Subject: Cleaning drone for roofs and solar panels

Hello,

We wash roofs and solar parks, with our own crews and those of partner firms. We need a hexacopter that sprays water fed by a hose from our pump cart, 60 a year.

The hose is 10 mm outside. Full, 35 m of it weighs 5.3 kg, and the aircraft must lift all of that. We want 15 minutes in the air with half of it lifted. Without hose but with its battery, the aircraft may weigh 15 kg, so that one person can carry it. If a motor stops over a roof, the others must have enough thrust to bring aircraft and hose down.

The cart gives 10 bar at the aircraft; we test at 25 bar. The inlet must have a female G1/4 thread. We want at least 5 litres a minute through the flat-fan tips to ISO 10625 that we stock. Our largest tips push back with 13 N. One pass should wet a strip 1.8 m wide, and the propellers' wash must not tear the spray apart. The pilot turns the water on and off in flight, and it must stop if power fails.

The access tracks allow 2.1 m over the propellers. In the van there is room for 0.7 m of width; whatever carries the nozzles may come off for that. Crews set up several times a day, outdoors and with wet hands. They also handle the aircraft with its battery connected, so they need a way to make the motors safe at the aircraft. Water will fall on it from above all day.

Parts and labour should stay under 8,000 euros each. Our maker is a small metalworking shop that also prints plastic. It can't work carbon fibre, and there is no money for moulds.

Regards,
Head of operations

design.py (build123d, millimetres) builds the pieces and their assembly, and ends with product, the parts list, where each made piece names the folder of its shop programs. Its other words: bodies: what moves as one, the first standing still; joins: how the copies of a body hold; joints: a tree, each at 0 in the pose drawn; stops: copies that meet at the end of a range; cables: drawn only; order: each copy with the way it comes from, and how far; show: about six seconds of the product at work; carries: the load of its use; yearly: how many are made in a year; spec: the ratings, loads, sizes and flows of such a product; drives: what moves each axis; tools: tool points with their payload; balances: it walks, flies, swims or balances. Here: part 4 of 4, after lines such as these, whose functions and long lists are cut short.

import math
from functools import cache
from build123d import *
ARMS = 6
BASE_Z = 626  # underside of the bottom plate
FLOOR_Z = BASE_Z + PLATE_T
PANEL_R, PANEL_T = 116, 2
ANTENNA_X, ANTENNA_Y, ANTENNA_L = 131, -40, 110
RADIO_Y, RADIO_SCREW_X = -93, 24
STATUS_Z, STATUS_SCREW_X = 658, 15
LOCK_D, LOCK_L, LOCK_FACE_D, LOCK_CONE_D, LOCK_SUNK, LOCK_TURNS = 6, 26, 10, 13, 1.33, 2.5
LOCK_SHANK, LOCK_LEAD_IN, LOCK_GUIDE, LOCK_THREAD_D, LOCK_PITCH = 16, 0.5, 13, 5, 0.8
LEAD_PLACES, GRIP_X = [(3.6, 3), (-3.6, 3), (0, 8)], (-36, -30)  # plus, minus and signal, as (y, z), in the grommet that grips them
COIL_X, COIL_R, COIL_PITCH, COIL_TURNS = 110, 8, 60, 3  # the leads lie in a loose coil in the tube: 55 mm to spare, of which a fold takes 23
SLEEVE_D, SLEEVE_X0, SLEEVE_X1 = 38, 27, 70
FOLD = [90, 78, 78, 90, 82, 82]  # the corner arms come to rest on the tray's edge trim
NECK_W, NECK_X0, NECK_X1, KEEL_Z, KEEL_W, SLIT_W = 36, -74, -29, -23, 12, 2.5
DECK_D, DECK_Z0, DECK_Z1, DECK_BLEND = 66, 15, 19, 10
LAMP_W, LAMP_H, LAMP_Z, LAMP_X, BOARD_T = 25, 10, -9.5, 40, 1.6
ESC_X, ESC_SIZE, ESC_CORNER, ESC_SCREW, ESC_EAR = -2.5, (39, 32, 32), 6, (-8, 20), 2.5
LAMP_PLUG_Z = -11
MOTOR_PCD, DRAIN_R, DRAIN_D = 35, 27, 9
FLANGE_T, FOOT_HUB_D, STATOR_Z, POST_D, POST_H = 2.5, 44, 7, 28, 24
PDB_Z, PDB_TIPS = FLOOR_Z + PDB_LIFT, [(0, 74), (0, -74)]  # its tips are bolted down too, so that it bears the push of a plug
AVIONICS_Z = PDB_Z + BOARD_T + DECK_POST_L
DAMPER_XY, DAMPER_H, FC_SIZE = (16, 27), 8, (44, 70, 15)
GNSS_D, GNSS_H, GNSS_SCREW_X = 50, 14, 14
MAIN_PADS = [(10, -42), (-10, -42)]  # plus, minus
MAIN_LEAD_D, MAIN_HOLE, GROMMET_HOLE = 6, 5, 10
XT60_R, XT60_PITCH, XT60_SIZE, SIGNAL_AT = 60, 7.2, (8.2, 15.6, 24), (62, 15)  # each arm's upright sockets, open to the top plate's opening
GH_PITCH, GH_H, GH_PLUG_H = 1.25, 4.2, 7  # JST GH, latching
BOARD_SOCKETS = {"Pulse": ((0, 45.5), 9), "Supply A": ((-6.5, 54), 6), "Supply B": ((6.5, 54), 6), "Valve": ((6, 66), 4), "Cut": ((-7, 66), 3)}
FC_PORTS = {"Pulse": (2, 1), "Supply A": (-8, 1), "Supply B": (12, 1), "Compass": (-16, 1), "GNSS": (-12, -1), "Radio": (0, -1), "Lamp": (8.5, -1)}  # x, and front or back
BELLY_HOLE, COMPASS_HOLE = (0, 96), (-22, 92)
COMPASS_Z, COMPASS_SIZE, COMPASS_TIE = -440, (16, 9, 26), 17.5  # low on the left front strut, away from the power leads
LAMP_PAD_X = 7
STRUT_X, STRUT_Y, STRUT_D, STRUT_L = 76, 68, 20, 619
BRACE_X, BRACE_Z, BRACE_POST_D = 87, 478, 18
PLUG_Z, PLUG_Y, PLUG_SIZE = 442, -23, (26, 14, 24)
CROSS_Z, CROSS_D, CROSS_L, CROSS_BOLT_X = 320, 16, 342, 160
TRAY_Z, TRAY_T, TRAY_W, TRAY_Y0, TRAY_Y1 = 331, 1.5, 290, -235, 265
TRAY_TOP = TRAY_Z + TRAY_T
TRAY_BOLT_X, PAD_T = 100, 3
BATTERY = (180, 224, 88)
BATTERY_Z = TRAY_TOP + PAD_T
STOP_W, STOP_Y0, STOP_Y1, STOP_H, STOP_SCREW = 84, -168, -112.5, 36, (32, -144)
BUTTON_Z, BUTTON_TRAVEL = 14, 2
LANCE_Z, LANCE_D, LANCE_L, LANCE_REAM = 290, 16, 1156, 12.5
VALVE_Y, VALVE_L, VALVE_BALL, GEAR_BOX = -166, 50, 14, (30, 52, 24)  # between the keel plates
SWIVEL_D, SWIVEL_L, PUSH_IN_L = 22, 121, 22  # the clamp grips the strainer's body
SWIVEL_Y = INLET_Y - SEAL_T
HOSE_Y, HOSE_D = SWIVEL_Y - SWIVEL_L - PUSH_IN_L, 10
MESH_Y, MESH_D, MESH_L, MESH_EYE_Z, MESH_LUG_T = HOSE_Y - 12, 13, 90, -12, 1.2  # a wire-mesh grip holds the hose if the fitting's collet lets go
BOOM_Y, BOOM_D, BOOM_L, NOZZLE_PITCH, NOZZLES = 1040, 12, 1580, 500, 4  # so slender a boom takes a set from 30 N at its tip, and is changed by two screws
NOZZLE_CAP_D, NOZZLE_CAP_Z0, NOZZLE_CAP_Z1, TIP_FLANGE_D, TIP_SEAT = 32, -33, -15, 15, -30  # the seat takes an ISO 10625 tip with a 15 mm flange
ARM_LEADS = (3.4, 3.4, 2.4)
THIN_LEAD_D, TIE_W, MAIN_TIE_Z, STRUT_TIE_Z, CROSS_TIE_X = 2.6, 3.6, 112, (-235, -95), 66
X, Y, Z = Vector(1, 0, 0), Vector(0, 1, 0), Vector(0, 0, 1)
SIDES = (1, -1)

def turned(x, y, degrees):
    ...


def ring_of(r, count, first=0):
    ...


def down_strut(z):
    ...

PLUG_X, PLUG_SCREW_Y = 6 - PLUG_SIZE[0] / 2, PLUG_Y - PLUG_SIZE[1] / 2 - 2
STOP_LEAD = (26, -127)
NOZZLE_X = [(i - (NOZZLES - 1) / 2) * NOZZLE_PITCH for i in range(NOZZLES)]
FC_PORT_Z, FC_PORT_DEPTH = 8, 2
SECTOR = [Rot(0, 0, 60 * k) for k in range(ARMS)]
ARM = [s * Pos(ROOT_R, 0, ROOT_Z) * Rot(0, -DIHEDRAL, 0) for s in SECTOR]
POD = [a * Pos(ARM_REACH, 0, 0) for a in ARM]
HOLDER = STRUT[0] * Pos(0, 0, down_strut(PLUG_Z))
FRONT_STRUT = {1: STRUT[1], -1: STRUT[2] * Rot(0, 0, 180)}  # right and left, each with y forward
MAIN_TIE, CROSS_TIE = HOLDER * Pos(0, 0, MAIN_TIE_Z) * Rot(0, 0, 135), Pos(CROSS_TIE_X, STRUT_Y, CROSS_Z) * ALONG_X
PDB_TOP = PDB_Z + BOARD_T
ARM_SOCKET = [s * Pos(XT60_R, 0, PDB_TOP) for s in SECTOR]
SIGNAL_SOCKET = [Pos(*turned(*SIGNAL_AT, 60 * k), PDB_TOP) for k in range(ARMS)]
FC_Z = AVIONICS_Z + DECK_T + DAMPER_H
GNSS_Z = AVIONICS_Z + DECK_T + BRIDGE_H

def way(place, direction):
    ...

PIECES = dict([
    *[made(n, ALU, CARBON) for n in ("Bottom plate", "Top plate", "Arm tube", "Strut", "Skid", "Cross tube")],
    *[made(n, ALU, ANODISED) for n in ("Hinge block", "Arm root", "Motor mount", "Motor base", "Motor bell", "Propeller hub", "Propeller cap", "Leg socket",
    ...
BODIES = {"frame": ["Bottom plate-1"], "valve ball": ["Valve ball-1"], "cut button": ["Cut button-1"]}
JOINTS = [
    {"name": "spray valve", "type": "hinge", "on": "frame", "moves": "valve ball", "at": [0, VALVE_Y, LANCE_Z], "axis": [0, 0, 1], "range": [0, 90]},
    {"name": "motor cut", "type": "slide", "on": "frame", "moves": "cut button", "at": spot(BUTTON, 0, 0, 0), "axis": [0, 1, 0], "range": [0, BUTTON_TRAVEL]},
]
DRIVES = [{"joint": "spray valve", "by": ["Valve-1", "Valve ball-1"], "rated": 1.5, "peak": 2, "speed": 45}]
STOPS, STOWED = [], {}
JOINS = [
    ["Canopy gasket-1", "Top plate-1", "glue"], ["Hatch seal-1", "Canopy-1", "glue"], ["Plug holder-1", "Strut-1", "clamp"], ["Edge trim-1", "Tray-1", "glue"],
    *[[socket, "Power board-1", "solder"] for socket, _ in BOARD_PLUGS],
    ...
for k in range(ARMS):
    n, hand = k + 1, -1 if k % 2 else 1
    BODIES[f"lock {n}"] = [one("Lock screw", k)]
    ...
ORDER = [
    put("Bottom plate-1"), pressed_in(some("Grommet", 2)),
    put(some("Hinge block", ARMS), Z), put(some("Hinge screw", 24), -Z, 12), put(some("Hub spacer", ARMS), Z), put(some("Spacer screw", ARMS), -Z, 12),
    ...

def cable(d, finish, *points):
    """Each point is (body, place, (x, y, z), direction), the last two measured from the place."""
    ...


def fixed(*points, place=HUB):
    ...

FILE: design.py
def arm_cables(k):
    arm, a, p, red_black = f"arm {k + 1}", ARM[k], POD[k], ((1, RED), (-1, BLACK))
    esc_in, esc_out = ESC_X - ESC_SIZE[0] / 2, ESC_X + ESC_SIZE[0] / 2

    def down_the_arm(lead, y, z, first):
        """Through the grommet and the hinge, over the cross bolt at (y, z), and round the coil from the angle first."""
        rise = COIL_PITCH / (2 * math.pi)
        coil = [(arm, a, (COIL_X + COIL_PITCH * i / 4, *turned(COIL_R, 0, first + 90 * i)), (rise, *turned(0, COIL_R, first + 90 * i))) for i in range(4 * COIL_TURNS + 1)]
        return [*[("frame", a, (x, *LEAD_PLACES[lead]), X) for x in GRIP_X], *[(arm, a, (x, y, z), X) for x in (SLEEVE_X0, COIL_X - COIL_PITCH / 2)],
                *coil, (arm, a, (COIL_X + COIL_PITCH * (COIL_TURNS + 0.5), y, z), X), (arm, p, (NECK_X0, y, z), X), (arm, p, (esc_in, y, z), X)]

    def lamp_loop(s):
        """So long that the cover hangs clear of the pod while its plug is pulled."""
        return [(arm, p, at, along) for at, along in (
            ((esc_out + GH_PLUG_H - GH_H, s * GH_PITCH / 2, LAMP_PLUG_Z), X), ((24, s * 6, LAMP_PLUG_Z), Y * s), ((21, s * 15, -3), Z), ((21, s * 15, 6), Z),
            ((23, s * 11, 10.5), (0.5, -s, 0)), ((25, s * LAMP_PAD_X, 6), -Z), ((25, s * LAMP_PAD_X, -3), -Z), ((32, s * LAMP_PAD_X, LAMP_Z), X), ((LAMP_X, s * LAMP_PAD_X, LAMP_Z), X))]

    top = XT60_SIZE[2]
    arch = [(0, top, Z), (11.5, top + 11.5, X), (23, top + 1, (0.1, 0, -1)), (34.5, top - 9.7, (1, 0, 0.1))]  # from the upright plug down to the grommet
    return [
        *[cable(ARM_LEADS[i], colour, *fixed(*[((x, s * XT60_PITCH / 2, z), along) for x, z, along in arch], place=ARM_SOCKET[k]),
                *down_the_arm(i, s * 4.5, 5.5, 90 - s * 120)) for i, (s, colour) in enumerate(red_black)],
        cable(ARM_LEADS[2], GREY, *fixed(((0, 0, GH_PLUG_H), Z), ((11, -2, 21), (1, -0.25, 0.15)), ((27, -9, 21), (1, -0.65, -0.1)), place=SIGNAL_SOCKET[k] * SECTOR[k]),
              *down_the_arm(2, 0, 8.5, 90)),
        *[cable(3.4, colour, (arm, p, (esc_out, y, 4.7), (1, 0, 0.15 - 0.1 * x)), (arm, p, (DRAIN_R + x, y, DECK_Z0), Z), (arm, p, (DRAIN_R + x, y, DECK_Z1 + STATOR_Z - 2), Z))
          for (x, y), colour in zip(ring_of(2, 3, 60), (RED, "#e8c020 plastic", BLACK))],
        *[cable(1.2, colour, *lamp_loop(s)) for s, colour in red_black],
    ]


def up_front_strut(side, shift):
    """The way of a thin lead through both ties of a front strut, past the brace and round the leg's socket."""
    tied = lambda z: [((-shift, (STRUT_D + THIN_LEAD_D) / 2, z + dz), Z) for dz in (-4, 4)]
    return fixed(*tied(STRUT_TIE_Z[0]), ((-shift, 17, down_strut(BRACE_Z)), Z), *tied(STRUT_TIE_Z[1]), ((-12 * side - shift, 21, -58), (-0.6 * side, 0.3, 1)), place=FRONT_STRUT[side])


def from_the_tray(shift, socket):
    """The way of a thin lead along the keel and the front cross tube, and up to its plug on the power board."""
    (x, y), beside, plug = BOARD_SOCKETS[socket][0], 26 - shift, PDB_TOP + GH_PLUG_H
    return [*fixed(((beside, -STRUT_Y, 305), Y), ((beside, STRUT_Y - 8, 305), Y), ((38, 81, 311 + 1.5 * shift), (0.8, 0.25, 0.55))),
            *fixed(*[((-shift, (CROSS_D + THIN_LEAD_D) / 2, dz), Z) for dz in (-4, 4)], place=CROSS_TIE),
            *fixed(((TRAY_BOLT_X, 88, 317 + shift), (1, 0.35, 0)), ((140, 96, 317 + shift), X), ((162 - shift, 96, 338), Z)), *up_front_strut(1, shift),
            *fixed(((45, 94 + shift, 604), -X), ((shift, BELLY_HOLE[1], BASE_Z - 4), Z), ((shift, BELLY_HOLE[1], plug), Z),
                   (((shift + x) / 2, (BELLY_HOLE[1] + y) / 2, plug + 15), -Y), ((x, y, plug), -Z))]


def fc_port(name, inward=False):
    """Where a lead leaves the flight controller, or enters it."""
    x, end = FC_PORTS[name]
    return (x, end * (FC_SIZE[1] / 2 - FC_PORT_DEPTH), FC_Z + FC_PORT_Z), Y * (-end if inward else end)


def antenna_lead(s):
    z = FLOOR_Z + 5
    return cable(1.2, BLACK, *fixed(((4 * s, RADIO_Y, BASE_Z), Z), ((12 * s, RADIO_Y + 2, z), (s, 0.2, 0)), ((46 * s, -79, z), (s, 0.6, 0)), ((90 * s, -32, z), (s, 0.6, 0)),
                                    ((116 * s, -31.3, z + 3), (s, -0.55, 0.3)), ((125 * s, -36.5, z + 8), (s, -0.6, 0)), ((ANTENNA_X * s, ANTENNA_Y, BASE_Z + 7), -Z)))


RED, BLACK, GREY = "#c0281e plastic", "black rubber", "#8a8d92 plastic"

# Rails:
#   44.4 V (50.4 V charged), 240 A battery with its own protection: in hover 34 A without hose and 55 A with all of it, 180 A for seconds at full thrust.
#     8 AWG leads and the main plug; on the power board shunts, a clamp diode and two bulk capacitors.
#     Each of six XT60 sockets gives 30 A at most through 14 AWG leads to a 60 V speed controller, whose three phase leads reach the stator.
#     At full throttle the winding itself settles there, at 4,800 rpm (40 V + 30 A x 0.15 ohm); on a fresh battery the controller's limit, set to 30 A, holds it.
#     The controller finds the rotor's angle from the windings: there is no encoder or brake. Its 5 V output feeds the lamp board (45 mA).
#   5 V A and 5 V B, 1.5 A each, from two regulators with a fuse and a lead each: the flight controller runs on either,
#     and feeds satellite receiver, compass, radio receiver and status lamp through outputs that limit their current.
#   12 V, 1 A, from a third regulator with its own fuse: the valve's gear motor (0.25 A), switched by a MOSFET from the flight controller.
# Signals: six throttle pulses run from the flight controller, each through its own resistor on the power board and its own two-core lead, to the speed controllers.
#   Pressed, the motor-cut button feeds six transistors that short the pulses, and all drives stop: it makes the aircraft safe to handle on the ground.
#   Released, it holds that line to earth, so no single break or short in its lead stops a motor. In flight the pilot cuts the drives by radio.
#   Behind the resistors a gate joins all six pulses and returns them on the pulse lead's ninth pin, which reads high if its wire breaks.
#   The flight controller sends pulses even at rest, and lets the status lamp show "safe" only while that pin stays low during them.
#   Battery voltage and current return on both supply leads, the button's state on the pulse lead; each antenna has a coaxial lead to the radio receiver.
# The small plugs in the flight controller's sockets are not drawn
CABLES = [
    *[c for k in range(ARMS) for c in arm_cables(k)],
    *[cable(MAIN_LEAD_D, BLACK, *fixed(((BATTERY[0] / 2 + 5, y, BATTERY_Z + 64), X), (belly, heading)),
            *fixed(((PLUG_X + PLUG_SIZE[0] + dx, PLUG_Y, -PLUG_SIZE[2] / 2), Z), place=HOLDER))
      for y, belly, heading, dx in ((-54, (150, -91, 398), (1, -0.5, 1), -6), (-64, (154, -91, 387), (1, -0.4, 0.6), 6))],
    *[cable(MAIN_LEAD_D, BLACK, *fixed(((PLUG_X - PLUG_SIZE[0] / 2, PLUG_Y, z), -X), ((bow, PLUG_Y, 28), Z), place=HOLDER),
            *fixed(*[((x * MAIN_LEAD_D / 2, (STRUT_D + MAIN_LEAD_D) / 2, dz), Z) for dz in (-3, 3)], place=MAIN_TIE),
            *fixed((via, (-0.8, 0.65, -0.25)), ((*pad, BASE_Z - 2), Z), ((*pad, PDB_Z), Z)))
      for pad, z, bow, x, via in zip(MAIN_PADS, (6, -6), (-45, -52), (-1, 1), ((38, -64, 594), (21, -66, 593)))],
    *[cable(3, GREY, *fixed(fc_port(name), ((*BOARD_SOCKETS[name][0], AVIONICS_Z - 2), -Z), ((*BOARD_SOCKETS[name][0], PDB_TOP + GH_PLUG_H), -Z)))
      for name in ("Pulse", "Supply A", "Supply B")],
    cable(2.4, BLACK, *fixed(((-6, -GNSS_D / 2 + 0.8, GNSS_Z + 5), -Y), ((-10, -44, GNSS_Z - 6), (-0.25, -0.1, -1)), fc_port("GNSS", True))),
    cable(2.4, BLACK, *fixed(((0, RADIO_Y, BASE_Z), Z), ((0, RADIO_Y + 8, 650), (0, 0.6, 0.8)), ((0, -55, 674), (0, 0.8, 0.5)), fc_port("Radio", True))),
    cable(2.6, BLACK, *fixed(((8.5, -PANEL_R - PANEL_T, STATUS_Z), Y), ((8.5, -95, STATUS_Z), Y), ((8.5, -55, 674), (0, 0.8, 0.5)), fc_port("Lamp", True))),
    *[antenna_lead(s) for s in SIDES],
    cable(THIN_LEAD_D, BLACK, *fixed(((0, 16, COMPASS_Z + COMPASS_SIZE[2] / 2), Z), ((-8, 16, down_strut(CROSS_Z)), Z), place=FRONT_STRUT[-1]), *up_front_strut(-1, 0),
          *fixed(((-45, 94, 604), X), ((*COMPASS_HOLE, BASE_Z - 4), Z), ((*COMPASS_HOLE, PDB_Z), Z), ((-19, 58, 674), (0.1, -0.8, 0.5)), fc_port("Compass", True))),
    cable(THIN_LEAD_D, BLACK, *fixed(((6, VALVE_Y + GEAR_BOX[1] / 2, 319), Y), ((19, -112, 315), (0.5, 1, -0.3))), *from_the_tray(THIN_LEAD_D / 2, "Valve")),
    cable(THIN_LEAD_D, BLACK, *fixed(((0, STOP_Y0 + 28, TRAY_TOP + BUTTON_Z), Y), ((13, STOP_LEAD[1], 348), X), ((*STOP_LEAD, TRAY_TOP + 3), -Z), ((*STOP_LEAD, TRAY_Z - 4), -Z),
                                     ((27.3, -106, 306), Y)), *from_the_tray(-THIN_LEAD_D / 2, "Cut")),
    # the hose from the pump on the ground
    cable(HOSE_D, "#c4c6c8 plastic", *fixed(((0, HOSE_Y + PUSH_IN_L - 3, LANCE_Z), -Y), ((0, HOSE_Y, LANCE_Z), -Y)),
          *fixed(((0, HOSE_Y, LANCE_Z), -Y), ((-50, -392, 287), (-1, -0.15, -0.15)), ((-198, -365, 246), (-1, 0.15, -0.35)),
                                            ((-385, -310, 135), (-0.7, -0.2, -0.65)), ((-480, -500, 25), (-0.15, -0.9, -0.35)), ((-470, -720, HOSE_D / 2), (0.3, -1, 0)),
                 place=Pos(0, MESH_Y - MESH_L - 4 - HOSE_Y, 0))),  # straight through the grip, and bent behind it
]
SPIN = lambda turns: {f"rotor {k + 1}": 360 * turns for k in range(ARMS)}

product = {
    "name": "Hose-fed spray-cleaning hexacopter",
    "yearly": 60,
    "pieces": PIECES,
    "bodies": BODIES,
    "joins": JOINS,
    "joints": JOINTS,
    "stops": STOPS,
    "drives": DRIVES,
    "balances": True,
    "cables": CABLES,
    "order": ORDER,
    "show": [
        {"light": True, "seconds": 0.4},
        {"move": SPIN(1), "seconds": 0.8, "steady": True},
        {"move": {**SPIN(5), "spray valve": 90}, "seconds": 2, "steady": True},
        {"move": {**SPIN(9), "spray valve": 0}, "seconds": 2, "steady": True},
        {"move": {name: value + 3600 * name.startswith("rotor") for name, value in STOWED.items()}, "seconds": 1},
        {"move": {f"fold {k + 1}": min(FOLD) - 8 for k in range(ARMS)}, "seconds": 1.2},
        {"move": {f"lock {k + 1}": round(360 * LOCK_SUNK / LOCK_PITCH) for k in range(ARMS)}, "seconds": 0.4},
    ],
    "tools": [{"on": "Hose fitting-1", "at": [0, HOSE_Y, LANCE_Z], "payload_kg": 5.3}],  # 35 m of full hose
    "carries": [{"on": ["Hose fitting-1"], "newtons": 52}],
    "spec": {
        "grams": 13000,
        "volts": 44.4, "watts": 2000, "run_hours": 0.28,  # with half of the hose lifted, on four fifths of the charge
        "mates": [["Inlet strainer-1", "G1/4"]],
        "flows": [{"of": "water", "bar": 10, "in": [0, SWIVEL_Y - SWIVEL_L, LANCE_Z], "out": [x, BOOM_Y, LANCE_Z + TIP_SEAT - 3],
                   "open": {"spray valve": 90}, "shut": {"spray valve": 0}, "bore": 3} for x in NOZZLE_X],
        "loads": [{"in": "Lance-1", "bar": 25}, {"on": "Boom tee-1", "newtons": 13, "way": [0, 0, 1]},  # proof pressure, and the push of the largest tips; those fitted give 5.8 L/min and 4 N
                  {"on": "Motor mount-1", "newtons": 75, "way": way(POD[0], Z)}],  # full thrust, alike on all six arms
    },
}
